Subject: Delivery robots for our restaurants

We lease equipment to restaurant groups. Their waiters walk miles with trays, so we want a self-driving robot that takes dishes from kitchen to table and comes back. We expect to take 1,500 a year.

It should have four open load levels, each for 10 kg. Each must take a 300 mm plate or two 200 mm bowls side by side, with food up to 120 mm high anywhere on the level. Guests and staff reach in from the sides and the back.

Our tightest aisles are 700 mm, and it must turn on the spot in them. Staff must see over it, so keep it under 1.5 m. Two people lift it into a van: 60 kg at most, battery included. It runs at up to 1.2 m/s for an 8-hour shift, indoors, over 10 mm door strips and 5 degree ramps. It must hold on a ramp with the power off, yet staff must be able to push a dead one away.

It finds its own way without floor markings, and notices chair legs, table edges and stairs. A stop button within reach of a standing adult must halt it, fully loaded and at full speed on the level, within 700 mm. Drinks will be spilled on it, and they must not reach the electrics.

Our software is laid out for a 10.1 inch touchscreen, 1,280 x 800. Our mascot, a cat, should frame the screen, soft to the touch and removable by hand for washing. Our charging docks touch the rear with two contacts, 132 and 150 mm above the floor, up to 25 mm off centre, at 29.2 V and 5 A. A cable charger must work too.

We assume you have the usual shops and suppliers for such machines: moulders of plastics and rubber, foundries, sheet metal, machining, extrusion, welding, printing, forming, electronics and catalogue parts.

---

**A machine that nearly doubles its weight**

Four levels of 10 kg make 40 kg of payload. I set a mass budget of 48.5 kg for the robot, but my sum of the pieces comes to about 53 kg, so I size everything for 93 kg rolling.

On a 5 degree ramp the slope pulls 93 × 9.81 × sin 5° = 79.5 N. Rolling resistance at 1.5% adds 13.7 N. On a 173 mm wheel that is 93 × 0.0865 / 2 = 4.0 N m for each of two driven wheels. Starting at 0.5 m/s² adds 46.5 N, or 2 N m a wheel, which makes 6 N m. A bought hub servo motor rated at 6 N m and 160 rpm covers it, since 1.2 m/s needs only 132 rpm. A geared motor inboard of each wheel would also do, but it would fill the space where the suspension has to go.

Turning on the spot in a 700 mm aisle settles the plan: a round base 520 mm across, with the drive axle through its middle and castors in front and behind. Driven wheels at the rear would be simpler, but then the front would sweep a circle of twice the distance from axle to nose.

Six wheels on a rigid frame don't all touch a real floor. The usual answer is to press the drive wheels down with springs. Springs set for 40% of the empty weight give 208 N on the pair. Starting laden on the ramp takes 140 N, so the tyres would need a friction of 0.67, too much for a wet tile. So I let the payload do the pressing. Each hub motor sits in a trailing carrier, and a 36 mm link ties the carrier to a rocking beam that holds the rear castor of that side. Wheel and castor then share their load in a fixed ratio. With the beam's pin 72 mm from the link and 157 mm from the trailing castor's contact, the drive wheels bear about 40% of the weight, empty or laden. Laden that is 365 N, and the friction needed falls to 0.38.

Both carriers swing on one ground 16 mm stainless shaft across the base, which keeps the wheels in line. Laden, the wheel bends it at its block by about 11 N m; over a section modulus of 402 mm³ that is 27 MPa. Rubber buffers stop the beam with the wheel 6 mm down or 7.5 mm up. The front castors are 75 mm, because a 10 mm strip asks a push of 0.93 times their load from rest. At the rear 50 mm ones are all that fit under the beams, and they ask 1.33 times.

Each hub has a spring-applied brake of 6 N m. The ramp needs 79.5 × 0.0865 / 2 = 3.4 N m. While it is held, a button in the hood's back lifts the brakes with current from the battery, so that staff can push the robot. Beside the main switch it would sit 176 mm above the floor, where nobody can hold it and push. A flat battery would leave the brakes on, so a reserve pack of nine lithium cells, taped to the upper plate, then feeds the button.

**Trays open on three sides**

Posts at the corners would carry trays easily, but they would stand where people reach in. I put one column at the front and let the trays hang off it. Ten kilograms at 222 mm from the rails' centre make 21.8 N m a tray, 65 N m for three, and about 80 with the trays' own weight. Two extruded aluminium rails of 20 x 40 mm take it. Even if the grooves cost half of a solid bar's 5,333 mm³, the pair sees 80,000 / 5,333 = 15 MPa. Extrusion suits them because everything bolts into the grooves. Friction alone shouldn't hold up food, so spring pins in the rails carry arms and head. The two pins of an arm are 87 mm apart and take its 10.9 N m as 125 N each.

Tray arms and column feet are 3 mm steel, laser cut and bent. Their webs stand upright, where depth gives stiffness. An arm's web is 66 mm deep at the column and 20 mm at the tip. That depth costs headroom: 134 mm remains over the deck at the worst place, under the lowest arms' roots.

The trays are 217 mm apart, and the base's dished lid is the fourth level. The chassis is three steel plates on turned posts and spacers. The covers carry none of the column's load.

At 1,500 a year injection moulds pay for the covers. Thermoformed shells would give the outside, but not the screw cups, bosses and ribs inside. Most walls are 3 mm, with about 1 degree of draft. The big round mouldings scatter in shrinkage, so ring, slot floor and slot roof have radial slots for their screws, 1.4 mm longer than wide. Sheet metal stays with laser and brake; the volume doesn't call for press tools.

**Legs, table edges and stairs**

A lidar looks out through a slot 205 to 229 mm above the floor, where it meets chair legs. The posts that cross the slot hide behind an island, which leaves more than 250 degrees of view. Table edges lie above that plane, so two depth cameras in the front of the base look 36 degrees outward and 24 up. A third, behind an infrared-clear panel in the neck, looks 40 degrees down at the floor ahead. Two distance sensors in the skirt watch for stairs. They look only about 0.2 m ahead, so within 1 m of stairs on its map the software holds it to 0.4 m/s, from which it stops in 0.11 m.

**Spills, power and wiring**

Electronics lie under the deck, so it gets a 19 mm kerb at the column, a foam seal all round and sealing washers under its screws. Whatever passes those could still run along the deck's ribs and wet the boards, so a drip cover, cut from 0.5 mm polycarbonate sheet, is glued under the ribs. It reaches 14 mm past the boards' corners and comes off with the deck. Below them the water lands on the slot's roof, which has kerbs round its openings and four 6 mm drains into the open slot.

The battery is a bought 25.6 V, 20 Ah pack: 512 Wh at about 60 W gives 8.5 hours. It lies low between the wheels. Two nickel-plated brass strips at the dock's heights are 80 mm long; a socket beside the main switch takes the cable charger. Diodes keep both dead from within.

Motor leads leave through the hollow shafts and turn up through the bottom plate, in a bend that takes the suspension's travel. The harness rises through three bushed 30 mm ducts and up inside the column, tied to the crossmembers.

The stop button sits on top of the head, behind the screen. One contact drops the drive relays and the brakes together; the other tells the controller. Ribs in the hood pass a slap, which I take as 200 N, into the steel head bracket. The aerial stands 68 mm behind the button, clear of a palm.

**Building it and getting back in**

Running gear goes under the bottom plate first, then the sensor plate, upper plate and column feet. Lower shell, band, skirt and wheels go on from below, the fascia from the front, the battery from the rear. Then come rails, electronics, ring, head, arms, column covers, screen and hood, and last the deck and trays. In service the deck lifts and slides out to open the way to fuses and boards, the battery leaves through the hatch, and the wheels drop out below.

**Against the brief**

- Four levels of 10 kg: met by calculation for the rails, with the loads centred; loads at a tray's edge have yet to be worked out. Across their nut holes the beam hangers see about 127 MPa, and 254 on a threshold against a yield of 235, if only their screws bear. They need 4 mm sheet, and I want one loaded on the first article.
- Dishes: met. The tray's flat is about 455 x 355 mm, the deck's 455 across and 390 deep, and the least headroom is 134 mm.
- 700 mm aisle: met. The base is 521 mm wide, and the cat's lower corners sweep a circle of about 567 mm.
- Height: met, 1,318 mm to the aerial's tip.
- Mass: met, about 53 kg by my sum and 54 with the larger battery, though over my own budget. The model has no grips for the two who lift it, and the skirt can't serve as one, so the chassis needs them.
- Speed and 5 degree ramp: met by calculation for the drive; stability is to be tested. I estimate that with centred loads it stays on its wheels to about 10 degrees sideways or rearward. Starting up the ramp at 0.5 m/s² already counts as 8, so it needs a tilt test with the trays laden to one side and to the rear.
- Shift: missed once the pack has aged. It is 8.5 hours on paper with a new pack, but 6.8 at 80% of its capacity, and the 60 W is still to be measured: driving without a pause takes 32 W for electronics, 16 for the brakes and 16 for rolling, 64 before losses. It needs at least a 25 Ah pack, which at 80% of its capacity still holds 512 Wh; that adds about 1 kg and, as the posts leave no width, a bay 17 mm taller, which lifts all above it. Shells, fascia and cameras have to be laid out anew for that.
- Holding on a ramp: met, 6 N m against 3.4, and nose down the tyres need a friction of only 0.32.
- Pushing a dead one: missed from rest at a strip, otherwise met by calculation with the release button held down, 1,213 mm above the floor. With a flat battery the two brakes draw about 0.8 A from the reserve pack's 1.4 Ah, which is enough for more than an hour of pushing before the pack has to be replaced. A hard push at the button's height can tip it forward. The centre of mass lies about 154 mm behind the front castors' contact, so laden it tips at 912 × 154 / 1,213 = 116 N, and empty at about 66 N. Laden, a level floor asks 14 N and a 5 degree ramp 93 N, but a 10 mm strip asks about 260 N from rest. So staff must take strips at a roll and never force it over one, and that is to be tested too. A push from above the axles also loads the front castors more, which makes the strip harder to climb. So one that dies against a strip has to be unloaded and lifted over it by two people, with the grips that the chassis still needs.
- 10 mm strips: to be tested, laden and slow. From rest against a strip I don't count on it. Larger castors don't fit between skirt and pivot shaft, so the software takes the strips on its map at 0.5 m/s without a stop. That brings 11.6 J, where lifting a pair of castors 10 mm takes 2.8 J. If it stalls, it backs off and takes a run-up. The rear castors have only about 0.1 m for that before the drive wheels meet a 40 mm strip again, which gives 0.3 m/s and 4.2 J. The test must show both, for front and rear castors alike.
- Stop button in reach: met, its top is at 1,285 mm.
- Stop within 700 mm: missed on a slippery floor, to be tested on a dry one. With full grip braking takes 0.44 m at 1.64 m/s², and the brakes' closing time adds perhaps 0.1 to 0.15 m. But that counts as 9.5 degrees nose down, and I estimate that wheels lift at 15. So the drive wheels keep 365 × (1 - tan 9.5° / tan 15°) = 137 N, to brake with 139 N. At a friction of 0.5 they skid, and it takes 0.70 to 0.75 m. Carriers and beams must be laid out to keep more load on them. Down a 5 degree ramp it would need about 1.2 m, as it gathers speed until the brakes close, so the software holds it to 0.8 m/s there, which brings that to 0.65 m, again with full grip; that speed has to be set anew.
- Navigation and stairs: to be tested ahead, missed behind. Nothing looks straight behind the robot, so the software turns it on the spot rather than reverse. It must still back on to the dock and off a strip, so the hatch needs sensors that stop it for anyone behind. How many it takes to watch the full 520 mm, and how they tell a dock from a shin, has to be worked out.
- Spills: to be tested; the housing itself is only IP20. The boards, servo driver and navigation computer lie under the drip cover, which has 1 mm between it and the highest cable. The test must also show how warm they get under it, and whether a drink that follows the harness down the column gets past it.
- Screen, mascot, dock and cable charging: met. The strips reach 40 mm to each side.
- 1,500 a year: met by the choice of processes.

The weak spot is the skirt. It hangs on six standoffs, and I estimate that a 250 N push brings a stud to between 230 and 406 MPa, with yield from 410. Between standoffs the skirt may give 10 to 16 mm, but the hubs turn about 10 mm behind it, and a front castor can swing to within 5. So it needs thicker studs and a stiffer wall, and then a push test.

The model that follows has neither the rear sensors nor the larger battery. Its release must wait for both, and for every other change and test named above.

design.py (build123d, millimetres) builds the pieces and their assembly, and ends with product, the parts list, where each made piece names the folder of its shop programs. Its other words: bodies: what moves as one, the first standing still; joins: how the copies of a body hold; joints: a tree, each at 0 in the pose drawn; holds_by: the pair that keeps a setting, or hand, or load; stops: copies that meet at the end of a range; loops: pins that close a linkage; rolls: how it runs on the floor; cables: drawn only; order: each copy with the way it comes from, and how far; show: about six seconds of the product at work; along: threaded on before the wire is fixed; in_place: wound, tied or threaded where it sits; carries: the load of its use; yearly: how many are made in a year; spec: the ratings, loads, sizes and flows of such a product; drives: what moves each axis; tools: tool points with their payload. Part 1 of 4:

FILE: design.py
"""Restaurant delivery robot: two hub motors and four castors under a round base, a column, three trays and a touchscreen."""
import functools
import math

from build123d import *


# ---------------------------------------------------------------- covers
WALL, DRAFT, SEAM = 3, 1, 0.5
LEAN = math.tan(math.radians(DRAFT))
SHUT_OFF = 3  # the draft of an edge at which a mould's halves shut on each other
ROOT_R, RIB_R = WALL / 2, WALL / 4  # in the corners between walls, and at the root of a rib
SHRINK_PLAY = 1.4  # the large mouldings' screw holes are radial slots, so much longer than wide
GATE_ANGLES, GATE_RELIEF_R = range(45, 360, 90), 9  # the upper plate is notched under the ring's gates
SPRUE_Y, SPRUE_DIMPLE = 7, (12, 1)  # the slot's floor and roof lie on each other; each has a dimple for the other's sprue mark
BASE_R = 260
SLEEVE_R, FLANGE_R = 255.2, 246  # the lower shell inside the band, and the flanges of shell and ring
SKIRT_Z, BAND_Z, SHELL_Z, SHELL_TOP = 30, 80, 113, 195
SKIRT_R, SKIRT_T = (245, 257), WALL + 0.1  # at its lower and upper edge; its leaning wall, measured level
BAND_BORE_R, BAND_LIP, BAND_LIP_GAP = 250.4, 4, 0.6  # the band's lip backs the skirt's upper edge
CLIFF_ANGLE, CLIFF_Z, CLIFF_D = 27, 52, 12  # the two eyes in the skirt
SLOT_Z, SLOT_TOP, ROOF_T = 205, 229, 2.5  # the gap that the lidar looks through
ISLAND_R, ISLAND_NOSE, ISLAND_SIDE = 226, (32, -192), (230, -45)  # hides the posts, and leaves 250 degrees of scan
RING_Z, RING_TOP, COLUMN_Z = 240, 331, 380
RING_R, RING_BLEND = 258.6, 45
DECK_Z, DECK_RIM, DECK_R, DECK_DISH_R = 312, 334, 253.8, 242
DECK_KERB, KERB_T, SEAL, SEAL_Z, SEAL_GAP = 19, 2.1, (5, 5), 324, 3.4  # kerb and foam seal keep a spill out of the base
NYLON_WASHER = (9, 4.3, 0.8)  # seals each of the deck's screws
DECK_RIB, DRIP_COVER, DRIP_HOLE = 8, (240, -165, 0.5), 18  # the cover under the ribs: radius, front edge, thickness; its holes pass the deck's screw cups
ROOF_KERB, DRAIN_R, DRAIN_D = 3, 238, 6  # what still gets in runs out through the lidar slot
FASCIA_EDGE = [(160, 116), (192, 160), (230, SHELL_TOP)]  # x, z of its seam
HATCH_EDGE = [(100, 116), (106, SHELL_TOP)]
RECESS_Z, RECESS_NOSE, RECESS_CORNER_X = 121, (18, -267), 122
RECESS_YAW, RECESS_FLARE, RECESS_RAKE = 36, 28, 29  # camera faces, side faces, and how far both lie back
BROW_Y, BROW_R, BROW_Z = -200, 57, 181  # the swelling under the lidar
WINDOW_X, WINDOW_Z, WINDOW = 77, 137, (80, 17)
HATCH_Y, HATCH_WALL = 255, 2.5
STRIP, STRIP_Z, STRIP_SCREW_X, SWITCH_Z = (80, 12, 5), (132, 150), 28, 176
CONTROLS_X, CHARGER_HOLE = 28, 16.2  # a GX16 socket beside the switch
RELEASE_X, RELEASE_HOLE, RELEASE_TRAVEL = 82, 12.2, 1.5  # a 12 mm button in the hood's back, at hand for whoever pushes
LUG_X, LUG_WINDOW, LUG_T, LUG_END, LUG_TUBE = 12, (36, 9), 1.6, 14, 4.2  # the cable lug lies on the strip itself
COLUMN_W, COLUMN_R, COLUMN_LIP_Y, COLUMN_LIP = 234, 261, -222, 9
COLUMN_BACK_Y, COLUMN_BACK_R, COLUMN_TAPER, HOOD_Z = -172, 15, 2, 1072
NECK_W, NECK_Z, NECK_CORNER, NECK_SENSOR_Z, NECK_ARC_R = 190, 1036, 36, 1085, 8.5
NECK_TOP, NECK_R = 1096, COLUMN_R + 1
HOOD_TOP, HOOD_BACK_Y, HOOD_CHIN = 1246, -54, (1122, 1190)
STOP_Y, STOP_HOLE, AERIAL_TOP = -92, 22.3, 1318
AERIAL_Z, AERIAL_OUT, AERIAL_HOLE = 1213, 30, 6.5  # on an elbow behind the hood, out of the way of a palm on the stop button
SPEAKER_X, SPEAKER_Z, SPEAKER_PITCH, SPEAKER_BOSS = 33, 1020, 42, 9

# ---------------------------------------------------------------- trays
TRAY_Z, TRAY_Y = (530, 747, 964), 20
TRAY_W, TRAY_D, TRAY_H = 480, 380, 18
TRAY_END_R, TRAY_SIDE_R, TRAY_CORNER_R = 470, 840, 130
TRAY_RIM, TRAY_DISH, GUARD_H, GUARD_L = 11, 5, 13, 150
TRAY_DRAFT, DISH_SLOPE = 2, 15
TRAY_SCREW_Y = (-110, 110)
MAT_T, MAT_RIB, MAT_PITCH, MAT_ROW = 2, 0.6, 11, 62

# ---------------------------------------------------------------- head, about the middle of the glass
SCREEN_AT, SCREEN_TILT = (0, -203, 1188), 35
SCREEN, GLASS, GLASS_T, FRAME_DEEP = (217, 136), (252, 174), 2, 16
CAT_W, CAT_TOP, CAT_CHIN, CAT_FRONT, CAT_BACK = 283, 111, -98, 4, -18
CAT_OPENING, CAT_OPENING_V, CAT_STRETCH = (238, 160), -2, 4
EAR = [(120, 84), (112, 142, 13), (62, 100)]
WHISKERS = [(28, 4), (-4, -8), (-35, -20)]  # height and slope
WHISKER_X, WHISKER_L, WHISKER_D = 141, 26, 8
EYE_X, EYE_V = 37, 97
FLOWERS = [(71, 100, 22), (91, 93, 19)]
HEAD = Location(SCREEN_AT, (90 - SCREEN_TILT, 0, 0))

# ---------------------------------------------------------------- chassis
PLATE_T, SHEET_T, LIGHT_T = 4, 3, 2
BOTTOM_Z, BOTTOM_R = 100, 243
FLOOR_Z = BOTTOM_Z + PLATE_T
MID_Z, MID_R, MID_FRONT_Y = 190, 248, -145
MID_TOP = MID_Z + SHEET_T
UPPER_Z, UPPER_R = RING_Z - PLATE_T, 251
POST_D, POST_X = 16, 75
POST_Y, REAR_POST = (-100, 72), (118, 174)
SHELL_STAND_H, SHELL_STAND_R, SHELL_STAND_FLATS = 50, 229, 13  # these standoffs bear a blow on the skirt
SHELL_STUD, SHELL_TAP, SHELL_CHAMFER = (8, 10), (4, 8), 1  # thread and length of their stud and of their tapped hole
RING_SCREW_R = 241
LID_SCREW, ROOF_SCREW, ROOF_CUP = (215, 100), (150, 150), 9.5
DECK_STAND_X, DECK_STAND_Y, DECK_STAND_H = 112, (-125, 130), 60
DUCT_Y, SIDE_DUCT, DUCT_D, ACCESS_D = -138, (150, 110), 30, 26  # the harness rises through three ducts
PANEL_X, PANEL_Z, HATCH_SCREW, HATCH_SEAT_Y = RECESS_CORNER_X, 172, (83, 160), 226
PANEL_BRACKET, PANEL_HOLES = (30, 54, 38), (8, 46)  # width, foot, leg; screws across and along the foot

# ---------------------------------------------------------------- running gear
# On each side the hub motor sits in a trailing carrier, which a link ties to a beam with the rear castor. So wheel and castor share their load,
# whatever the payload, and both stay on the floor. No spring lifts the body, and in a stop the braking torque holds its tail down.
WHEEL_D, WHEEL_W, WHEEL_X, RIM_D = 173, 45, 190, 140
AXLE_Z, SHAFT_D, SHAFT_FLATS, SHAFT_BORE, SHAFT_END_X = WHEEL_D / 2, 16, 14, 9, 116
WHEEL_GAP, CARRIER_GAP, LEAD_GAP = (159, -98, 98), (100, -48, 28), (82, -14, 14)  # in the bottom plate: inner edge, front, rear
CARRIER_X, CARRIER, CARRIER_NOSE, CARRIER_SLOPE = 140, (40, 135, 30), 15, 30
CARRIER_REACH, LINK_EYE = 95, (66, 6)  # from the pivot: the motor shaft along the bar, the link's pin along and across it
CAP, CAP_SCREW, CAP_GAP = (40, 46, 10), (11, 16), 0.5  # the gap lets the cap squeeze the shaft
PIVOT_D, PIVOT_PLAY, PIVOT_TAP, PIVOT_WASHER = 16, 0.2, 18, (24, 8.4, 2)
BLOCK, BLOCK_SCREW_Y, BLOCK_TAP = (20, 30, 69), 8, 14
LINK_L, LINK_BAR, LINK_PIN = 36, (8, 20), (8, 12)
BEAM_W, BEAM_ENDS, BEAM_FLANGE = 74, (-69, 208), (34, 17)  # its flanges are deep at the pins, and shallow where the castor swivels
BEAM_Y, BEAM_Z, BEAM_PIN = 40, 57, (10, 80)  # with the pin here the drive wheel bears 1.35 times what the castor does
HANGER_W, HANGER_SCREW_X = 30, 22
BUFFER, BUFFER_Y, SWING = (25, 20), (-59, 160), (-4, 5)  # the beam meets its buffers with the wheel 6 mm down or 7.5 mm up
BUSH_WALL, BUSH_L, BUSH_FLANGE = 1, {8: 10, 10: 7, 16: 17}, {8: 15, 10: 18, 16: 24}  # by the bore
FRONT_CASTOR, REAR_CASTOR = (75, 25, 100, 24), (50, 20, 70, 23)  # wheel, its width, height, trail
FRONT_CASTOR_AT, REAR_CASTOR_Y, CASTOR_HOLES = (70, -162), 174, 48
CLINCH, CLINCH_SHANK = (11, 4), (8.7, 0.9)  # self-clinching nut M6

# ---------------------------------------------------------------- column frame
RAIL, RAIL_X, RAIL_Y, RAIL_TOP = (20, 40), 80, -202, 1120
GROOVE, GROOVE_LIP, GROOVE_DEEP, GROOVE_W = 5, 1.8, 6.3, 11  # slot 5 of 20 mm machine profiles
RAIL_OUT, RAIL_FRONT, RAIL_BACK = RAIL_X + RAIL[0] / 2, RAIL_Y - RAIL[1] / 2, RAIL_Y + RAIL[1] / 2
FLANGE_X = 61  # inner edge of the flanges of feet and arms
FOOT_H, FOOT_BEAM, FOOT_END_Y, FOOT_BOLTS = 160, 54, 89, [(-10, 25), (10, 25), (-10, 140), (10, 140)]
ARM_ROOT, ARM_H, ARM_TIP, ARM_END_Y, ARM_BOLTS = 108, 66, 20, 150, [(-10, -18), (10, -18), (-10, -98), (10, -98)]
CROSS_Z, CROSS_H, FRONT_BOSS_X, TIE_X = (430, 650, 990), 28, 101, 9.5
PIN, PIN_HOLE, ARM_PINS, PIN_DROP = (3, 24), 3.2, (-13, -100), 9  # spring pins in the rails set the height of all that is bolted to them
ARM_CORNER = 5  # of its flange, where a hand reaches under the tray
ARM_PLAY = 1.2  # round a tray bracket in the column's back
BACK_SCREW_Z, HOOD_SCREW_Z = (360, 620, 1040), 1094
NECK_BOSS_X, NECK_BOSS_Z, HEAD_BOLT_Z, HEAD_FOOT_Z = 45, 1062, (1062, 1104), 1030
HEAD_FORK, HEAD_FORK_Y, HEAD_FORK_Z, HEAD_FORK_SCREW_Z = (42, 72), -66, 1232, 1212
FRAME_SCREW, FRAME_BOSS, HEAD_BOARD_HOLES = (80, 30), 7.5, (55, 32)

# ---------------------------------------------------------------- electrics
BATTERY, BATTERY_Y, BATTERY_Z, BATTERY_PLAY = (126, 280, 68), 36, 118, 1
BAY_WALL, BAY_END_Y, BAY_SCREW, BAY_STAND_D = 24, 190, (26, 100), 7.1
STRAP_W, STRAP_Z, STRAP_SCREW_X = 18, 177, 9
PAD, PAD_SQUEEZED = (100, 15, 5), 3.5
DRIVER, DRIVER_X, DRIVER_SCREW = (97, 150, 31), -165, (38, 70)
COMPUTER, COMPUTER_Y, COMPUTER_SCREW = (104, 130, 40), 62, (40, 60)
SOCKET = (9, 8, 3)
DRIVER_PORTS = {"supply": (0, 4), "can": (0, -54), "right": (-16, 54), "left": (16, 54)}  # on its lid
COMPUTER_PORTS = {"right": (-29, 27), "left": (29, 27), "control": (18, 27), "lidar": (-6, 33), "head": (-19, 33), "floor": (6, 33), "supply": (29, 14)}  # x and height on its front
POWER_BOARD, POWER_X = (100, 140), 165
RESERVE, RESERVE_AT = (52, 52, 36), (166, -104)  # lifts the brakes when the battery is flat
CONTROL_BOARD, CONTROL_Y = (80, 60), -62
BOARD_T, BOARD_STAND, BOARD_EDGE, BOARD_CORNER = 1.6, 8, 5, 3
POWER_PLUGS = {"battery": (-38, 26), "drive": (-38, 4), "dock": (-26.5, 63), "charger": (-12, 63), "switch": (0, 63), "release": (12, -66), "right brake": (-44, 42), "left brake": (-44, 53),
               "control": (-43, -25), "stop": (-43, -48), "computer": (-10, -62), "head": (27.5, -62), "reserve": (20, -62)}
CONTROL_PLUGS = {"can": (0, -24.5), "battery": (12, -24.5), "right cliff": (-24, -24.5), "left cliff": (24, -24.5), "power": (-12, 23), "computer": (18, 23)}
LIDAR_Y, LIDAR_D, LIDAR_EAR, LIDAR_FOOT = -231, 37, 24.5, 3
CAMERA, CAMERA_SCREW_X, CAMERA_BACK, CAMERA_LENS_X, CAMERA_TAP = (90, 25, 25), 22.5, 32, 14, 5
PANE_T, PANE_SHIFT = 1.5, (2, 1)
CAMERA_BRACKET_W, CAMERA_FOOT, CAMERA_FOOT_SCREW = 58, 24, (18, 15)
FLOOR_CAMERA, FLOOR_CAMERA_AT, FLOOR_CAMERA_TILT = (60, 17, 12), (0, -242, 1070), 40  # behind the neck panel; it sees the floor from 0.5 m ahead

UP, DOWN, FRONT, BACK = (0, 0, 1), (0, 0, -1), (0, -1, 0), (0, 1, 0)
SIDES = (-1, 1)
ON, UNDER = (Align.CENTER, Align.CENTER, Align.MIN), (Align.CENTER, Align.CENTER, Align.MAX)


def tan(degrees):
    return math.tan(math.radians(degrees))


def polar(radius, degrees):
    return radius * math.cos(math.radians(degrees)), radius * math.sin(math.radians(degrees))


def four(x, y, y0=0):
    return [(i * x, y0 + j * y) for i in SIDES for j in SIDES]


def both(half):
    """A symmetric outline from its right half."""
    return [*half, *[(-p[0], *p[1:]) for p in reversed(half)]]


def facing(point, way):
    """The place at a point whose z looks that way."""
    return Location(Plane(point, x_dir=(0, 1, 0) if way[0] else (1, 0, 0), z_dir=way))


def across(y):
    """The plane at y on which x and z are drawn; it looks to the front."""
    return Plane.XZ.offset(-y)


def outline(plane, corners):
    """A polygon; a third number rounds that corner."""
    with BuildSketch(plane) as sketch:
        Polygon(*[c[:2] for c in corners], align=None)
        for u, v, radius in (c for c in corners if len(c) == 3):
            fillet(sketch.vertices().sort_by_distance((u, v, 0))[0], radius)
    return sketch.sketch


def beside(path, distance):
    """The path moved to its left, with its rounded corners about the same centres."""
    ways = [(Vector(*b[:2]) - Vector(*a[:2])).normalized() for a, b in zip(path, path[1:])]
    moved = []
    for point, a, b in zip(path, [ways[0], *ways], [*ways, ways[-1]]):
        p = Vector(*point[:2]) + Vector(-a.Y - b.Y, a.X + b.X) * (distance / (1 + a.dot(b)))
        moved.append((p.X, p.Y, *[r - math.copysign(1, a.cross(b).Z) * distance for r in point[2:]]))
    return moved


def wall_section(plane, path, thickness=WALL):
    """The section of a wall that lies on the left of the path."""
    return outline(plane, [*path, *reversed(beside(path, thickness))])


def bent(plane, path, thickness):
    """The section of a sheet on the left of the path, bent to an inside radius of its thickness."""
    left = [(b[0] - a[0]) * (c[1] - b[1]) > (b[1] - a[1]) * (c[0] - b[0]) for a, b, c in zip(path, path[1:], path[2:])]
    return wall_section(plane, [path[0], *[(*p, thickness * (2 if l else 1)) for p, l in zip(path[1:], left)], path[-1]], thickness)


def peg(diameter, length, mode=Mode.ADD):
    """A drafted boss or pocket with that diameter at its tip, on z = 0, and its root below."""
    Cone(diameter / 2 + length * LEAN, diameter / 2, length, align=UNDER, mode=mode)


def cup_bosses(places, bore, depth, root, mode=Mode.ADD):
    with Locations(*places):
        peg(bore + 2 * WALL - 1, depth - 1, mode)
    if root:
        fillet(edges(Select.NEW), root)


def cup_bores(places, bore, depth, hole):
    with Locations(*places):
        with Locations((0, 0, -WALL)):
            peg(bore, depth + 4, Mode.SUBTRACT)
        Cylinder(hole / 2, WALL, align=UNDER, mode=Mode.SUBTRACT)


def cups(places, bore, depth, hole, root=0):
    """Sunk screw seats: each place is the face that is screwed down, and the cup opens toward its -z. root: the radius with which it runs into the wall."""
    cup_bosses(places, bore, depth, root)
    cup_bores(places, bore, depth, hole)


def holes(places, diameter, depth=40):
    with Locations(*places):
        Cylinder(diameter / 2, depth, mode=Mode.SUBTRACT)


def radial_slots(points, z, width):
    """Screw holes that let a round moulding come out larger or smaller, and keep it centred."""
    with BuildSketch(Plane.XY.offset(z)) as sketch:
        with Locations(*[Location((x, y), math.degrees(math.atan2(y, x))) for x, y in points]):
            SlotOverall(width + SHRINK_PLAY, width)
    return sketch.sketch


def dimple(place, wall):
    """Pressed into the wall that lies on the place's -z, which keeps its thickness."""
    diameter, depth = SPRUE_DIMPLE
    with Locations(place):
        for below, radius, mode in ((wall, diameter / 2 + 1, Mode.ADD), (0, diameter / 2, Mode.SUBTRACT)):
            with Locations((0, 0, -below)):
                Cone(radius, radius + 3 * depth, depth, align=UNDER, mode=mode)


POSTS = [(s * POST_X, y) for s in SIDES for y in POST_Y] + [(s * REAR_POST[0], REAR_POST[1]) for s in SIDES]
DUCTS = [(0, DUCT_Y), *[(s * SIDE_DUCT[0], SIDE_DUCT[1]) for s in SIDES]]
ACCESS = [(s * PANEL_X, MID_FRONT_Y + PANEL_HOLES[1]) for s in SIDES]  # a driver reaches the fascia's brackets here once the deck is out
SHELL_STANDS = [polar(SHELL_STAND_R, a) for a in range(30, 360, 60)]
RING_SCREWS = [polar(RING_SCREW_R, a) for a in range(0, 360, 60)]
DRAINS = [polar(DRAIN_R, a) for a in range(0, 181, 60)]
DECK_STANDS = [(s * DECK_STAND_X, y) for s in SIDES for y in DECK_STAND_Y]
TRAY_SCREWS = [(s * POST_X, y) for s in SIDES for y in TRAY_SCREW_Y]
SHELL_FOOT = BOTTOM_Z - WALL
SKIRT_SEAT = SHELL_FOOT - SHELL_STAND_H
SKIRT_SLOPE = (SKIRT_R[1] - SKIRT_R[0]) / (BAND_Z - SKIRT_Z)
CLIFF_ANGLES = [270 + s * CLIFF_ANGLE for s in SIDES]
CLIFFS = [Location(Plane((*polar(SKIRT_R[0] + (CLIFF_Z - SKIRT_Z) * SKIRT_SLOPE, a), CLIFF_Z), x_dir=(*polar(1, a + 90), 0), z_dir=(*polar(1, a), -SKIRT_SLOPE))) for a in CLIFF_ANGLES]
SWITCH, CHARGER = (facing((x, y, SWITCH_Z), BACK) for x, y in ((0, HATCH_Y), (-CONTROLS_X, HATCH_Y - HATCH_WALL)))
RELEASE = facing((RELEASE_X, HOOD_BACK_Y, AERIAL_Z), BACK)
AERIAL = facing((0, HOOD_BACK_Y, AERIAL_Z), BACK)
BACK_HALF = COLUMN_W / 2 - WALL - SEAM
BRACKET_Y = RAIL_FRONT - SHEET_T
HOOD_ROOF = Location((0, STOP_Y, HOOD_TOP), (-DRAFT, 0, 0))
SPEAKER_Y = COLUMN_BACK_Y - WALL - SPEAKER_BOSS
SPEAKER_SCREWS = [(s * SPEAKER_X + x, z) for s in SIDES for x, z in four(SPEAKER_PITCH / 2, SPEAKER_PITCH / 2, SPEAKER_Z)]


def window_plane(side):
    """On a camera face of the recess, in the middle of its window; z looks out."""
    y = RECESS_NOSE[1] + (WINDOW_X - RECESS_NOSE[0]) * tan(RECESS_YAW) + (WINDOW_Z - RECESS_Z) * tan(RECESS_RAKE)
    return Plane((side * WINDOW_X, y, WINDOW_Z), x_dir=(1, side * tan(RECESS_YAW), 0), z_dir=(side * tan(RECESS_YAW), -1, tan(RECESS_RAKE)))


def head_plane(out):
    """Parallel to the glass, so far in front of it."""
    return Plane(HEAD).offset(out)


# ================================================================ base covers, injection moulded
def lugs(radius, z, start):
    """Six screw lugs on a flange."""
    with BuildSketch(Plane.XY.offset(z)) as sketch:
        with PolarLocations((radius + FLANGE_R - 2) / 2, 6, start):
            SlotCenterToCenter(FLANGE_R - 2 - radius, 16)
    return sketch.sketch


def skirt_moulding():
    (low, high), inner = SKIRT_R, SKIRT_T
    with BuildPart() as skirt:
        extrude(lugs(SHELL_STAND_R, SKIRT_Z, 30), WALL)
        revolve(outline(Plane.XZ, [(0, SKIRT_Z), (low - inner, SKIRT_Z), (high - inner, BAND_Z), (0, BAND_Z)]), Axis.Z, mode=Mode.INTERSECT)
        revolve(outline(Plane.XZ, [(low - inner, SKIRT_Z), (low, SKIRT_Z, 2), (high, BAND_Z), (high - inner, BAND_Z)]), Axis.Z)
        cups([(*p, SKIRT_SEAT) for p in SHELL_STANDS], 8.5, SKIRT_SEAT - SKIRT_Z, 4.5)
    return skirt.part


def make_skirt():
    with BuildPart() as skirt:
        add(skirt_moulding())
        holes(CLIFFS, CLIFF_D, 10)
    return skirt.part


def make_band():
    low, high = BASE_R, BASE_R + (SHELL_Z - BAND_Z) * LEAN
    lip, tip = SKIRT_R[1] - SKIRT_T - BAND_LIP_GAP, BAND_Z - BAND_LIP
    with BuildPart() as band:
        revolve(outline(Plane.XZ, [(BAND_BORE_R, tip), (lip - BAND_LIP * SKIRT_SLOPE, tip), (lip, BAND_Z), (low, BAND_Z, 2.5), (high, SHELL_Z), (high - WALL, SHELL_Z),
                                   (low - WALL, BAND_Z + WALL), (BAND_BORE_R + (BAND_LIP + WALL) * tan(SHUT_OFF), BAND_Z + WALL)]), Axis.Z)
    return band.part


def shell_radius(z):
    return BASE_R - 1 + (z - SHELL_Z) * LEAN


def shell_drum(inset):
    return outline(Plane.XZ, [(0, SHELL_Z), (shell_radius(SHELL_Z) - inset, SHELL_Z), (shell_radius(SHELL_TOP + 5) - inset, SHELL_TOP + 5), (0, SHELL_TOP + 5)])


def panel_prism(edge, side, gap):
    """All that a panel with that seam takes, toward the front (-1) or the rear (1); it narrows outward by the draft."""
    (x0, z0), (x1, z1) = edge[-2:]
    seam = [(0, edge[0][1]), *edge[:-1], (x1 + (x1 - x0) * 10 / (z1 - z0), z1 + 10)]
    with BuildPart() as prism:
        loft([outline(across(side * y), both(beside(seam, gap + (y - BASE_R) * LEAN)[1:])) for y in (100, BASE_R + 10)], ruled=True)
    return prism.part


def make_lower_shell():
    sleeve, top = SLEEVE_R, shell_radius(SHELL_TOP)
    with BuildPart() as shell:
        revolve(outline(Plane.XZ, [(FLANGE_R, SHELL_FOOT), (sleeve - 1.5, SHELL_FOOT), (sleeve, SHELL_FOOT + 1.5), (sleeve + 0.5, SHELL_Z), (shell_radius(SHELL_Z), SHELL_Z), (top, SHELL_TOP),
                                   (top - WALL, SHELL_TOP), (shell_radius(SHELL_Z) - WALL, SHELL_Z + 2), (sleeve + 0.5 - WALL, SHELL_Z + 2),
                                   (sleeve - WALL, SHELL_FOOT + WALL), (FLANGE_R, SHELL_FOOT + WALL)]), Axis.Z)
        extrude(lugs(SHELL_STAND_R, SHELL_FOOT, 30), WALL)
        rib = [(sleeve - 1, SHELL_FOOT + 3), (sleeve, SHELL_FOOT + 3), (BASE_R - WALL, SHELL_FOOT + 8), (BASE_R - WALL + 0.3, SHELL_Z + 1), (sleeve - 1, SHELL_Z + 1)]
        for angle in range(30, 360, 60):  # ribs that centre the band
            extrude(outline(Plane.XZ.rotated((0, 0, angle)), rib), 0.9, both=True)
        holes([(*p, SHELL_FOOT) for p in SHELL_STANDS], SHELL_STUD[0] + 1, 10)
        add([panel_prism(FASCIA_EDGE, -1, 0), panel_prism(HATCH_EDGE, 1, 0)], mode=Mode.SUBTRACT)
    return shell.part


def recess(grow):
    """The hollow in which the two depth cameras look forward, outward and up."""
    x, y = RECESS_NOSE
    back, deep = 10 * tan(RECESS_RAKE), (RECESS_CORNER_X - x) * tan(RECESS_YAW)
    right = [(x, y - back, 35), (RECESS_CORNER_X, y - back + deep, 14), (260, y - back + deep - (260 - RECESS_CORNER_X) * tan(RECESS_FLARE))]
    line = beside([*[(-p[0], *p[1:]) for p in reversed(right)], *right], grow * 1.1)
    rake = Vector(0, tan(RECESS_RAKE), 1)
    floor = RECESS_Z - grow
    with BuildPart() as hollow:
        extrude(outline(Plane.XY.offset(RECESS_Z - 10), [*line, (line[-1][0], -340), (line[0][0], -340)]), 100 * rake.length, dir=rake)
        split(bisect_by=Plane((0, -BASE_R, floor), z_dir=(0, -tan(3), 1)))
        fillet([e for e in hollow.faces().sort_by(Axis.Z)[0].edges() if abs(e.center().X) < 240 and e.center().Y > -300], 5 + grow)
        revolve(outline(Plane.XZ.offset(-BROW_Y), [(0, BROW_Z + grow - 3), (BROW_R - grow - 3, BROW_Z + grow, 7 - grow), (BROW_R - grow + 3, BROW_Z + 40), (0, BROW_Z + 40)]),
                Axis((0, BROW_Y, 0), UP), mode=Mode.SUBTRACT)
        fillet([e for e in hollow.edges(Select.NEW) if e.center().Z < SHELL_TOP + 10], ROOT_R + grow)
    return hollow.part


def fascia_body(inset, corner=0):
    """corner: the radius where the recess meets the drum."""
    with BuildPart() as body:
        revolve(shell_drum(inset), Axis.Z)
        add(recess(inset), mode=Mode.SUBTRACT)
        if corner:
            fillet([e for e in body.edges(Select.NEW) if e.center().Z < SHELL_TOP], corner)
    return body.part


def panel_top(side):
    """Cuts a panel off under the slot floor, with draft."""
    return Plane((0, side * 120, SHELL_TOP - 0.3), z_dir=(0, side * LEAN * 0.6, 1))


def screw_bosses(tips, room):
    """Cored bosses for 3.5 mm thread-forming screws, from these tips forward into the wall round the room."""
    with BuildPart() as bosses:
        with Locations(*[facing(tip, BACK) for tip in tips]):
            peg(6.6, 40)
            Cone(1, 1.45, 40, align=UNDER, mode=Mode.SUBTRACT)
        add(room, mode=Mode.INTERSECT)
    return bosses.part


def make_fascia():
    with BuildPart() as fascia:
        add(fascia_body(0))
        add(fascia_body(WALL, ROOT_R), mode=Mode.SUBTRACT)
        add(panel_prism(FASCIA_EDGE, -1, SEAM), mode=Mode.INTERSECT)
        split(bisect_by=panel_top(-1), keep=Keep.BOTTOM)
        split(bisect_by=Plane.XY.offset(SHELL_TOP - 0.35), keep=Keep.BOTTOM)  # a land for the gate
        add(screw_bosses([(s * PANEL_X, MID_FRONT_Y, PANEL_Z) for s in SIDES], fascia_body(WALL / 2)))
        for side in SIDES:
            with BuildSketch(window_plane(side).offset(1)):
                RectangleRounded(*WINDOW, 6)
            extrude(amount=9, dir=BACK, mode=Mode.SUBTRACT)
    return fascia.part


def make_camera_window():
    """Black, but clear to infrared; the colour lens looks through the hole."""
    with BuildPart() as pane:
        with BuildSketch():
            RectangleRounded(WINDOW[0] + 10, WINDOW[1] + 8, 4)
            with Locations((-CAMERA_LENS_X - PANE_SHIFT[0], -PANE_SHIFT[1])):
                Circle(6.5, mode=Mode.SUBTRACT)
        extrude(amount=PANE_T)
    return pane.part


def hatch_body(inset):
    with BuildPart() as body:
        revolve(shell_drum(inset), Axis.Z)
        split(bisect_by=across(HATCH_Y - inset))
    return body.part


def make_hatch():
    seats, bore, depth = [facing((s * HATCH_SCREW[0], HATCH_SEAT_Y, HATCH_SCREW[1]), FRONT) for s in SIDES], 8.5, HATCH_Y - HATCH_SEAT_Y
    with BuildPart() as hatch:
        add(hatch_body(0))
        with BuildPart(mode=Mode.SUBTRACT):
            add(hatch_body(HATCH_WALL))
            cup_bosses(seats, bore, depth, RIB_R, Mode.SUBTRACT)
        add(panel_prism(HATCH_EDGE, 1, SEAM), mode=Mode.INTERSECT)
        split(bisect_by=panel_top(1), keep=Keep.BOTTOM)
        cup_bores(seats, bore, depth, 3.4)
        holes([facing((s * STRIP_SCREW_X, HATCH_Y, z), BACK) for s in SIDES for z in STRIP_Z], 3.4, 10)
        for place, diameter in ((SWITCH, 20), (CHARGER, CHARGER_HOLE)):
            holes([place], diameter, 10)
        with BuildSketch(across(HATCH_Y)):
            with Locations(*[(0, z) for z in STRIP_Z]):
                SlotOverall(*LUG_WINDOW)
        extrude(amount=HATCH_WALL, mode=Mode.SUBTRACT)
    return hatch.part


def island(inset, z):
    with BuildSketch(Plane.XY.offset(z)) as sketch:
        Polygon(*both(beside([(0, ISLAND_NOSE[1]), ISLAND_NOSE, ISLAND_SIDE, (ISLAND_SIDE[0], 250)], inset)[1:]), align=None)
        Circle(ISLAND_R - inset, mode=Mode.INTERSECT)
        fillet([v for v in sketch.vertices() if v.Y < -10], 30 - inset)
    return sketch.sketch


SLOT_HOLES = [(POSTS, POST_D + 1), (DUCTS, DUCT_D + 10), (ACCESS, ACCESS_D)]


def make_slot_floor():
    rim = shell_radius(SHELL_TOP)
    with BuildPart() as floor:
        revolve(outline(Plane.XZ, [(0, SLOT_Z), (rim - 0.6, SLOT_Z, 8), (rim, SHELL_TOP), (rim - WALL, SHELL_TOP), (rim - WALL - 0.4, SLOT_Z - WALL, 5), (0, SLOT_Z - WALL)]), Axis.Z)
        extrude(island(0, SLOT_Z), SLOT_TOP - SLOT_Z, taper=3)
        extrude(island(WALL, SLOT_Z - WALL), SLOT_TOP - SLOT_Z, taper=3, mode=Mode.SUBTRACT)
        for z, radius in ((SLOT_Z, ROOT_R), (SLOT_TOP - WALL, ROOT_R), (SLOT_Z - WALL, ROOT_R + WALL), (SLOT_TOP, ROOT_R + WALL)):
            fillet([e for e in floor.edges().filter_by_position(Axis.Z, z - 0.1, z + 0.1) if (e @ 0.5 - (0, 0, z)).length < ISLAND_R + 1], radius)
        cups([facing((*p, MID_TOP), DOWN) for p in four(*LID_SCREW)], 8.5, SLOT_Z - MID_TOP, 3.4, ROOT_R)
        extrude(radial_slots(four(*LID_SCREW), MID_TOP, 3.4), WALL, mode=Mode.SUBTRACT)
        dimple(facing((0, SPRUE_Y, SLOT_TOP), UP), WALL)
        for places, diameter in SLOT_HOLES:
            holes([(*p, SLOT_TOP) for p in places], diameter, 10)
        holes([(0, LIDAR_Y, SLOT_Z)], LIDAR_D + 2, 10)
    return floor.part


def make_slot_roof():
    rim = RING_R - 0.6
    with BuildPart() as roof:
        revolve(outline(Plane.XZ, [(0, SLOT_TOP), (rim - 0.5, SLOT_TOP, 5), (rim, RING_Z), (rim - ROOF_T, RING_Z), (rim - ROOF_T - 0.4, SLOT_TOP + ROOF_T, 2.5), (0, SLOT_TOP + ROOF_T)]), Axis.Z)
        cups([(*p, UPPER_Z) for p in four(*ROOF_SCREW)], ROOF_CUP, UPPER_Z - SLOT_TOP, 4.5, ROOT_R)
        extrude(radial_slots(four(*ROOF_SCREW), UPPER_Z, 4.5), -WALL, mode=Mode.SUBTRACT)
        dimple(facing((0, -SPRUE_Y, SLOT_TOP), DOWN), ROOF_T)
        for places, diameter in SLOT_HOLES:
            with Locations(*[(*p, SLOT_TOP + ROOF_T + ROOF_KERB) for p in places]):
                peg(diameter + 3.4, ROOF_KERB + 1)
                peg(diameter, ROOF_T + ROOF_KERB + 1, Mode.SUBTRACT)
        holes([(*p, SLOT_TOP) for p in DRAINS], DRAIN_D, 10)
    return roof.part


def ring_radius(z):
    return RING_R + (z - RING_Z) * LEAN


def above_ring():
    half = COLUMN_W / 2
    with BuildPart() as air:
        with Locations((0, 0, RING_TOP)):
            Box(640, 640, 100, align=ON)
        crest = both([(half + 60, RING_TOP - 5), (half + 60, RING_TOP), (half + (COLUMN_Z - RING_TOP) * tan(SHUT_OFF), RING_TOP, RING_BLEND), (half, COLUMN_Z)])
        extrude(outline(across(0), crest), 320, dir=FRONT, mode=Mode.SUBTRACT)
    return air.part


def make_ring():
    """The upper ring, which rises at the front into the foot of the column."""
    top = ring_radius(COLUMN_Z)
    with BuildPart() as ring:
        revolve(outline(Plane.XZ, [(FLANGE_R, RING_Z), (RING_R, RING_Z, 2.5), (top, COLUMN_Z), (top - WALL, COLUMN_Z), (RING_R - WALL, RING_Z + WALL, ROOT_R), (FLANGE_R, RING_Z + WALL)]), Axis.Z)
        add(above_ring(), mode=Mode.SUBTRACT)
        extrude(lugs(RING_SCREW_R, RING_Z, 0), WALL)
        extrude(radial_slots(RING_SCREWS, RING_Z, 4.5), WALL, mode=Mode.SUBTRACT)
    return ring.part


def back_plan(inset, z):
    """The column's rear part in plan."""
    rear = BACK_HALF - (COLUMN_BACK_Y - COLUMN_LIP_Y) * tan(COLUMN_TAPER)
    path = [(BACK_HALF + 60 * tan(COLUMN_TAPER), COLUMN_LIP_Y - 60), (rear, COLUMN_BACK_Y, COLUMN_BACK_R), (0, COLUMN_BACK_Y)]
    return outline(Plane.XY.offset(z), both(beside(path, inset)[:2]))


DECK_FACE = [(DECK_R, RING_TOP - 9), (DECK_R - 0.4, DECK_RIM, 5), (DECK_DISH_R, DECK_RIM, 5), (DECK_DISH_R - 7, DECK_Z, 9), (0, DECK_Z)]
DECK_UNDERSIDE = [(0, DECK_Z - WALL), (DECK_DISH_R - 4.7, DECK_Z - WALL, 12), (DECK_DISH_R + 1.9, DECK_RIM - 4), (DECK_DISH_R + 3.2, DECK_RIM - WALL),
                  (DECK_R - 4.5, DECK_RIM - WALL), (DECK_R - 3.3, DECK_RIM - 4.2), (DECK_R - WALL, RING_TOP - 9)]


def deck_notch(grow, z, height):
    """The deck's opening for the column, from z upward; it narrows as it rises, and leaves the seal its gap."""
    gap = SEAL_GAP + (SEAL_Z + SEAL[1] / 2 - z) * tan(SHUT_OFF)
    with BuildPart() as notch:
        extrude(back_plan(-gap - grow, z), height, taper=SHUT_OFF)
    return notch.part


def make_deck():
    seat = RING_Z + DECK_STAND_H
    _, _, brim, corner, middle = beside(DECK_FACE, WALL / 2)
    with BuildPart() as deck:
        add(deck_notch(KERB_T, DECK_Z - 1, DECK_KERB + 1))
        revolve(outline(Plane.XZ, [brim[:2], corner, middle, (0, DECK_RIM)]), Axis.Z, mode=Mode.INTERSECT)
        revolve(outline(Plane.XZ, [*DECK_FACE, *DECK_UNDERSIDE]), Axis.Z)
        with BuildPart(mode=Mode.PRIVATE) as webs:  # they carry the kerb on across the hollow rim
            extrude(-back_plan(-SEAL_GAP - KERB_T - 0.3, DECK_RIM - 2).face(), DECK_RIM - 2 - DECK_FACE[0][1], taper=DRAFT)
            revolve(outline(Plane.XZ, [corner[:2], (DECK_R - WALL / 2, corner[1]), (DECK_R - WALL / 2, DECK_RIM - 4), (DECK_R - 4, DECK_RIM - 2), (brim[0], DECK_RIM - 2)]), Axis.Z, mode=Mode.INTERSECT)
        add(webs.part)
        with BuildSketch(Plane.XY.offset(DECK_Z - WALL)) as ribs:
            with Locations(*[(0, y) for y in (*DECK_STAND_Y, sum(DECK_STAND_Y) / 2)]):
                Rectangle(360, 1.8)
        for rib in ribs.sketch.faces():
            extrude(-rib, DECK_RIB, taper=DRAFT)
        for x in (-DECK_STAND_X, DECK_STAND_X):
            extrude(-outline(Plane.XY.offset(DECK_Z - WALL), [(x - 0.9, -160), (x + 0.9, -160), (x + 0.9, 190), (x - 0.9, 190)]).face(), 7, taper=DRAFT)
        cups([facing((*p, seat), DOWN) for p in DECK_STANDS], 10.5, DECK_Z - seat, 4.5)
        add(deck_notch(0, DECK_Z - 10, DECK_RIM - DECK_Z + 12), mode=Mode.SUBTRACT)
    return deck.part


def make_drip_cover():
    """Glued under the deck's ribs, it keeps what runs along them off the boards."""
    (radius, front, thickness), top = DRIP_COVER, DECK_Z - WALL - DECK_RIB
    with BuildPart() as cover:
        with Locations((0, 0, top)):
            Cylinder(radius, thickness, align=UNDER)
        split(bisect_by=across(front), keep=Keep.BOTTOM)
        holes([(*p, top) for p in DECK_STANDS], DRIP_HOLE)
    return cover.part


def make_deck_seal():
    """Foam tape all round the deck's edge; ring and column squeeze it to the gap"""
    with BuildPart() as seal:
        for grow, mode in ((SEAL[0], Mode.ADD), (0, Mode.SUBTRACT)):
            with BuildSketch(Plane.XY.offset(SEAL_Z)):
                Circle(ring_radius(SEAL_Z) - WALL - SEAL_GAP + grow)
                add(back_plan(grow - SEAL_GAP, 0), mode=Mode.SUBTRACT)
            extrude(amount=SEAL[1], mode=mode)
    return seal.part


# ================================================================ column and head covers, injection moulded
def neck_outline(grow, y):
    half = NECK_W / 2 + grow
    return outline(across(y), both([(half - 1, NECK_Z - grow, NECK_CORNER + grow), (half + 1, 1140)]))


def front_plan(inset, lean):
    """Its sides lean so much from the root of the lips."""
    root_x, root_y = COLUMN_W / 2 - inset - COLUMN_LIP * tan(COLUMN_TAPER), COLUMN_LIP_Y - COLUMN_LIP
    with BuildSketch(Plane.XY.offset(COLUMN_Z - 5)) as sketch:
        Polygon(*both([(root_x + along * tan(lean), root_y + along) for along in (-50, 20)]), align=None)
        Circle(COLUMN_R - inset, mode=Mode.INTERSECT)
        fillet(sketch.vertices().group_by(Axis.Y)[0], 5 - inset)
    return sketch.sketch


def front_bosses(x, heights, radius):
    """From the steel behind to the curved face."""
    return screw_bosses([(s * x, BRACKET_Y, z) for s in SIDES for z in heights], Solid.make_cylinder(radius - WALL / 2, HOOD_TOP))


def make_column_front():
    with BuildPart() as front:
        extrude(front_plan(0, COLUMN_TAPER), 800)
        extrude(front_plan(WALL, SHUT_OFF), 800, mode=Mode.SUBTRACT)
        split(bisect_by=across(COLUMN_LIP_Y))
        split(bisect_by=Plane((0, COLUMN_LIP_Y, COLUMN_Z + 0.2), z_dir=(0, LEAN * 0.6, 1)))
        split(bisect_by=head_plane(CAT_BACK - 1), keep=Keep.BOTTOM)
        loft([neck_outline(SEAM, -230), neck_outline(SEAM + 0.7, -270)], ruled=True, mode=Mode.SUBTRACT)
        add(front_bosses(FRONT_BOSS_X, CROSS_Z, COLUMN_R))
    return front.part


NECK_FACE = [(NECK_R, NECK_Z - 10), (NECK_R, NECK_TOP - 0.25, 8), (NECK_R - 18, NECK_TOP)]


def neck_inside():
    """The panel's back; the underside of its flange leans for the mould"""
    low, corner, (rear, _) = beside(NECK_FACE, WALL)
    return [low, corner, (rear, corner[1] + (corner[0] - rear) * tan(SHUT_OFF))]


def make_neck_panel():
    """Black, but clear to the floor camera's infrared."""
    with BuildPart() as neck:
        revolve(outline(Plane.XZ, [*NECK_FACE, *reversed(neck_inside())]), Axis.Z)
        loft([neck_outline(0.2, -215), neck_outline(-0.7, -270)], ruled=True, mode=Mode.INTERSECT)
        add(front_bosses(NECK_BOSS_X, [NECK_BOSS_Z], NECK_R))
        with Locations(facing((0, WALL - NECK_R + 7, NECK_SENSOR_Z), BACK)):  # the sensor's collar
            peg(11.5, 8)
        with Locations(facing((0, -NECK_R - 1, NECK_SENSOR_Z), FRONT)):
            peg(7.95, 12, Mode.SUBTRACT)
        with BuildSketch(across(-NECK_R - 1)):  # an arc on each side of the sensor
            for middle in (0, 180):
                SlotArc(CenterArc((0, NECK_SENSOR_Z), NECK_ARC_R, middle - 35, 70), 1.2)
        extrude(amount=-1.7, mode=Mode.SUBTRACT)
    return neck.part


def make_column_back():
    foot = DECK_Z + 3  # inside the deck's seal
    with BuildPart() as back:
        extrude(back_plan(0, DECK_Z - 5), HOOD_Z - DECK_Z + 10)
        extrude(back_plan(WALL, DECK_Z - 5), HOOD_Z - DECK_Z + 10, mode=Mode.SUBTRACT)
        Cylinder(COLUMN_R - WALL - 2.5, 2400, mode=Mode.INTERSECT)
        extrude(outline(Plane.YZ, [(-260, foot - 0.3), (-160, foot + 0.7), (-160, HOOD_Z - 1.2), (-260, HOOD_Z - 0.2)]), 130, both=True, mode=Mode.INTERSECT)
        cups([facing((s * RAIL_X, RAIL_BACK, z), FRONT) for s in SIDES for z in BACK_SCREW_Z], 10.5, COLUMN_BACK_Y - RAIL_BACK, 5.5, ROOT_R)
        with Locations(*[facing((x, SPEAKER_Y, z), FRONT) for x, z in SPEAKER_SCREWS]):
            peg(6, SPEAKER_BOSS + 1)
        fillet(back.edges(Select.NEW), RIB_R)
        holes([facing((x, SPEAKER_Y, z), FRONT) for x, z in SPEAKER_SCREWS], 2.3, 2 * SPEAKER_BOSS + 1)
        with BuildSketch(across(COLUMN_BACK_Y)):
            for side in SIDES:
                for k in range(-3, 4):
                    with Locations((side * SPEAKER_X, SPEAKER_Z + 5.5 * k)):
                        SlotOverall(round(2 * math.sqrt(20**2 - (5.5 * k) ** 2)), 2.5)
                for top in (z - TRAY_H + ARM_PLAY for z in TRAY_Z):  # the tray arms come through here
                    inner, web, outer = FLANGE_X - ARM_PLAY, RAIL_OUT - ARM_PLAY, RAIL_OUT + SHEET_T + ARM_PLAY
                    low, end = top - SHEET_T - 2 * ARM_PLAY, top - ARM_H - 2 * ARM_PLAY
                    slot = [(inner, top), (outer, top), (outer, end), (web, end), (web, low - 3), (web - 3, low), (inner, low)]
                    Polygon(*[(side * x, z) for x, z in slot], align=None)
        extrude(amount=WALL, mode=Mode.SUBTRACT)
    return back.part


def hood_body(inset):
    roof = lambda y: HOOD_TOP - (y - STOP_Y) * LEAN
    path = [(COLUMN_BACK_Y, HOOD_Z - 30), (COLUMN_BACK_Y, HOOD_CHIN[0], 25), (HOOD_BACK_Y, HOOD_CHIN[1], 25), (HOOD_BACK_Y, roof(HOOD_BACK_Y), 16), (-280, roof(-280))]
    half = lambda y: BACK_HALF - inset - (y - COLUMN_LIP_Y) * tan(COLUMN_TAPER)
    with BuildPart() as body:
        extrude(outline(Plane.YZ, [*beside(path, inset), (-280, HOOD_Z - 30)]), 130, both=True)
        extrude(outline(Plane.XY.offset(1000), both([(half(-300), -300), (half(0), 0)])), 300, mode=Mode.INTERSECT)
        fillet([e for e in body.edges() if abs(e.center().X) > 90 and e.center().Y > -270 and e.center().Z > HOOD_Z - 25], COLUMN_BACK_R - inset)
    return body.part


def hood_moulding():
    with BuildPart() as hood:
        add(hood_body(0))
        add(hood_body(WALL), mode=Mode.SUBTRACT)
        with BuildPart(mode=Mode.PRIVATE) as ribs:  # a slap on the stop button goes through these into the fork
            with BuildSketch(across(HOOD_BACK_Y)):
                with Locations(*[(s * (HEAD_FORK[0] + 4), HEAD_FORK_Z + 0.3) for s in SIDES]):
                    Rectangle(2.4, 20, align=(Align.CENTER, Align.MIN))
            extrude(amount=66, taper=0.6)
            add(hood_body(WALL / 2), mode=Mode.INTERSECT)
        add(ribs.part)
        fillet(hood.edges(Select.NEW), RIB_R)
        Cylinder(COLUMN_R - WALL - 2.5, 2600, mode=Mode.INTERSECT)
        split(bisect_by=head_plane(-FRAME_DEEP - 0.3), keep=Keep.BOTTOM)
        split(bisect_by=Plane((0, -260, HOOD_Z), z_dir=(0, -0.01, 1)))
        cups([facing((s * RAIL_X, RAIL_BACK, HOOD_SCREW_Z), FRONT) for s in SIDES], 10.5, COLUMN_BACK_Y - RAIL_BACK, 5.5, ROOT_R)
        cups([facing((s * sum(HEAD_FORK) / 2, HEAD_FORK_Y, HEAD_FORK_SCREW_Z), FRONT) for s in SIDES], 8.5, HOOD_BACK_Y - HEAD_FORK_Y, 3.4, ROOT_R)
        holes([AERIAL], AERIAL_HOLE, 12)
        holes([RELEASE], RELEASE_HOLE, 12)
    return hood.part


def make_hood():
    with BuildPart() as hood:
        add(hood_moulding())
        holes([HOOD_ROOF], STOP_HOLE, 12)  # panel hole of a 22 mm button
    return hood.part


def frame_block(side, floor):
    """The tub's outside, less so much at its sides and its floor."""
    with BuildPart() as block:
        with BuildSketch(Plane.XY.offset(-GLASS_T), mode=Mode.PRIVATE) as rim:
            RectangleRounded(GLASS[0] - 2 * side, GLASS[1] - 2 * side, 8 - side)
        extrude(-rim.sketch.face(), FRAME_DEEP - GLASS_T - floor, taper=DRAFT)
        fillet(block.edges().group_by(Axis.Z)[0], ROOT_R + WALL - floor)
    return block.part


def make_screen_frame():
    """The tub behind the glass"""
    with BuildPart() as frame:
        add(frame_block(0, 0))
        add(frame_block(3.5, WALL), mode=Mode.SUBTRACT)
        with BuildSketch(Plane.XY.offset(-FRAME_DEEP)):
            RectangleRounded(2 * HEAD_BOARD_HOLES[0] + 16, 2 * HEAD_BOARD_HOLES[1] + 16, 8)
        extrude(amount=WALL, mode=Mode.SUBTRACT)
        with Locations(*[(*p, FRAME_BOSS - FRAME_DEEP) for p in four(*FRAME_SCREW)]):  # screwed from behind, so that the glass stays on
            peg(6.2, FRAME_BOSS - 1)
            fillet(frame.edges(Select.NEW), RIB_R)
            Cylinder(2.3 / 2, FRAME_BOSS, align=UNDER, mode=Mode.SUBTRACT)
    return frame.part

def cat_face(z):
    """A cushion with bowed sides."""
    x, top, chin = CAT_W / 2, CAT_TOP, CAT_CHIN
    with BuildSketch(Plane.XY.offset(z)) as face:
        with BuildLine():
            ThreePointArc((x - 11, top - 14), (0, top), (11 - x, top - 14))
            ThreePointArc((x - 7, chin + 8), (0, chin), (7 - x, chin + 8))
            for side in SIDES:
                ThreePointArc((side * (x - 11), top - 14), (side * x, -8), (side * (x - 7), chin + 8))
        make_face()
        fillet(face.vertices(), 26)
    return face.sketch


def make_cat_cover():
    """Silicone, pulled over the screen: ears, whiskers, eyes, nose, forelock and two flowers."""
    front = Plane.XY.offset(CAT_FRONT)
    with BuildPart() as cat:
        extrude(cat_face(CAT_BACK), CAT_FRONT - CAT_BACK)
        fillet(cat.edges().group_by(Axis.Z)[-1], 7)
        fillet(cat.edges().group_by(Axis.Z)[0], 3)
        for side in SIDES:
            ear = [(side * p[0], *p[1:]) for p in EAR]
            with BuildPart(mode=Mode.PRIVATE) as lobe:
                extrude(outline(Plane.XY.offset(-9), ear), 11)
                fillet([e for e in lobe.edges().group_by(Axis.Z)[-1] if e.center().Y > 100], 2.5)
                extrude(outline(Plane.XY.offset(0), [(side * 108, 104, 2), (side * 105, 128, 5), (side * 77, 108, 1)]), 3, mode=Mode.SUBTRACT)
            add(lobe.part)
            for v, slope in WHISKERS:
                with Locations(Location((side * WHISKER_X, v, CAT_FRONT - 2.5), (0, 0, side * slope))):
                    with BuildPart(mode=Mode.PRIVATE) as whisker:
                        Box(WHISKER_L, WHISKER_D, 10)
                        fillet(whisker.edges(), 3.6)
                    add(whisker.part)
            holes([(side * 112, 101, CAT_FRONT)], 3, 14)
        with BuildSketch(front.offset(-6)):
            with Locations((-EYE_X, EYE_V), (EYE_X, EYE_V)):
                Circle(5.5)
            with Locations((0, EYE_V)):
                Ellipse(5, 3.5)
            for side in SIDES:
                SlotArc(CenterArc((side * 4.5, EYE_V - 4.5), 4.5, -90 - 55, 110), 1.6)
            with Locations(*[(x, CAT_TOP - 5) for x in (-16, 0, 16)]):
                Ellipse(5.5, 4)
        extrude(amount=7.2)
        for k, (x, v, size) in enumerate(FLOWERS):
            with BuildSketch(front.offset(-6)):
                with Locations((x, v)):
                    Circle(size * 0.24)
                    with PolarLocations(size * 0.32, 5, 30 + 20 * k):
                        Circle(size * 0.18)
            extrude(amount=9 - 0.5 * k)
            with Locations((x, v, CAT_FRONT + 1)):
                Cylinder(size * 0.12, 3, align=ON)
        with BuildSketch():  # smaller than the screen, so that it is stretched on
            RectangleRounded(*[size - CAT_STRETCH for size in GLASS], 8 - CAT_STRETCH / 2)
        extrude(amount=CAT_BACK, mode=Mode.SUBTRACT)
        with BuildSketch():
            with Locations((0, CAT_OPENING_V)):
                RectangleRounded(*CAT_OPENING, 5)
            with Locations((0, CAT_OPENING_V + CAT_OPENING[1] / 2 + 2)):
                Trapezoid(48, 6, 50)
        extrude(amount=CAT_FRONT + 1, mode=Mode.SUBTRACT)
    return cat.part


# ================================================================ trays
def oval(inset, z):
    """The tray's outline: four shallow arcs with large corners."""
    end, side = TRAY_END_R - inset, TRAY_SIDE_R - inset
    with BuildSketch(Plane.XY.offset(z)) as sketch:
        with Locations(Location((TRAY_W / 2 - TRAY_END_R, 0), 180)):
            Circle(end)
        for place, radius in (((TRAY_END_R - TRAY_W / 2, 0), end), ((0, TRAY_D / 2 - TRAY_SIDE_R), side), ((0, TRAY_SIDE_R - TRAY_D / 2), side)):
            with Locations(place):
                Circle(radius, mode=Mode.INTERSECT)
        fillet(sketch.vertices(), TRAY_CORNER_R - inset)
    return sketch.sketch


def oval_block(inset, z, height, taper):
    """It narrows from the oval at z, upward or downward."""
    with BuildPart() as block:
        extrude(oval(inset, z), height)
        draft(block.faces().filter_by(GeomType.CYLINDER), Plane.XY.offset(z), math.copysign(taper, height))
    return block.part


def make_tray():
    with BuildPart() as tray:
        add(oval_block(0, -TRAY_H, TRAY_H + GUARD_H, TRAY_DRAFT))
        extrude(outline(Plane.YZ, [(-220, 0), (-GUARD_L / 2 - 5, 0, 4), (-GUARD_L / 2 + 3, GUARD_H - 0.5, 7), (GUARD_L / 2 - 3, GUARD_H - 0.5, 7),
                                   (GUARD_L / 2 + 5, 0, 4), (220, 0), (220, 30), (-220, 30)]), 260, both=True, mode=Mode.SUBTRACT)
        add(oval_block(4.6, GUARD_H, -GUARD_H, TRAY_DRAFT), mode=Mode.SUBTRACT)
        add(oval_block(WALL, -TRAY_H, TRAY_H - WALL, TRAY_DRAFT), mode=Mode.SUBTRACT)
        add(oval_block(TRAY_RIM - 2.4, -WALL, -TRAY_DISH, DISH_SLOPE))
        with BuildPart(mode=Mode.PRIVATE) as ribs:
            for y in (*TRAY_SCREW_Y, -37, 37):
                extrude(outline(Plane.YZ, [(y - 1, -WALL), (y - 0.7, -TRAY_H), (y + 0.7, -TRAY_H), (y + 1, -WALL)]), 250, both=True)
            for x in (-160, -POST_X, POST_X, 160):
                extrude(outline(Plane.XZ, [(x - 1, -WALL), (x - 0.7, -TRAY_H), (x + 0.7, -TRAY_H), (x + 1, -WALL)]), 250, both=True)
            extrude(oval(WALL / 2, -TRAY_H), TRAY_H, mode=Mode.INTERSECT)
        add(ribs.part)
        add(oval_block(TRAY_RIM, 0, -TRAY_DISH, DISH_SLOPE), mode=Mode.SUBTRACT)
        cups([facing((*p, -TRAY_H), DOWN) for p in TRAY_SCREWS], 8.5, TRAY_H - TRAY_DISH, 3.4)
    return tray.part


def make_mat():
    """Silicone, with waves of short ribs against slipping."""
    edge = oval(TRAY_RIM + 2.5, 0)
    room = oval(TRAY_RIM + 18, 0).face()
    ribs = [(k * MAT_PITCH, row * MAT_ROW + 11 * math.sin(k * MAT_PITCH / 38 + row)) for row in range(-2, 3) for k in range(-20, 21)]
    with BuildPart() as mat:
        extrude(edge, MAT_T)
        with BuildSketch(Plane.XY.offset(MAT_T)):
            with Locations(*[p for p in ribs if room.is_inside(p)]):
                Rectangle(4, 18, rotation=-20)
        extrude(amount=MAT_RIB)
    return mat.part


# ================================================================ chassis; a hole at a thread's diameter is tapped
SHAFT_W = SHAFT_FLATS / 2 - CARRIER[2] / 2 - CAP_GAP  # the motor shaft lies so far under the carrier's middle
SLOPE = Rot(CARRIER_SLOPE, 0, 0)
PIVOT = Vector(0, 0, AXLE_Z) - (SLOPE * Pos(0, CARRIER_REACH, SHAFT_W)).position
LINK_TOP = PIVOT + (SLOPE * Pos(0, *LINK_EYE)).position
LINK_FOOT = LINK_TOP - (0, 0, LINK_L)
CARRIER_IN, CARRIER_OUT = (CARRIER_X + s * CARRIER[0] / 2 for s in SIDES)
BLOCK_X = CARRIER_IN - BUSH_WALL - PIVOT_PLAY - BLOCK[0] / 2
BEAM_OUT = CARRIER_IN - LINK_PIN[1]
BEAM_X, BEAM_TOP = BEAM_OUT - BEAM_W / 2, REAR_CASTOR[2] + SHEET_T
FRONT_CASTORS = [(s * FRONT_CASTOR_AT[0], FRONT_CASTOR_AT[1]) for s in SIDES]
CASTOR_SCREWS = four(CASTOR_HOLES / 2, CASTOR_HOLES / 2)
FRONT_CASTOR_SCREWS = [(x + dx, y + dy) for x, y in FRONT_CASTORS for dx, dy in CASTOR_SCREWS]
BLOCK_SCREWS = four(BLOCK_X, BLOCK_SCREW_Y, PIVOT.Y)
HANGER_SCREWS = [(s * BEAM_X + k * HANGER_SCREW_X, BEAM_Y) for s in SIDES for k in SIDES]
BUFFERS = [(s * BEAM_X, y) for s in SIDES for y in BUFFER_Y]
BAY_SCREWS = four(*BAY_SCREW, BATTERY_Y)
PANEL_SEATS = [*[Pos(s * PANEL_X, MID_FRONT_Y, MID_Z) for s in SIDES], *[Location((s * HATCH_SCREW[0], HATCH_SEAT_Y, MID_Z), (0, 0, 180)) for s in SIDES]]
PANEL_SCREWS = [tuple((seat * Pos(s * PANEL_HOLES[0], PANEL_HOLES[1])).position)[:2] for seat in PANEL_SEATS for s in SIDES]
CAMERAS = [Location(window_plane(s).offset(-CAMERA_BACK)) for s in SIDES]
CAMERA_TILT = math.degrees(math.asin(window_plane(1).z_dir.Z))
CAMERA_DROP = MID_Z - CAMERAS[0].position.Z
CAMERA_SEATS = [Location(camera.position, (0, 0, s * RECESS_YAW)) for s, camera in zip(SIDES, CAMERAS)]
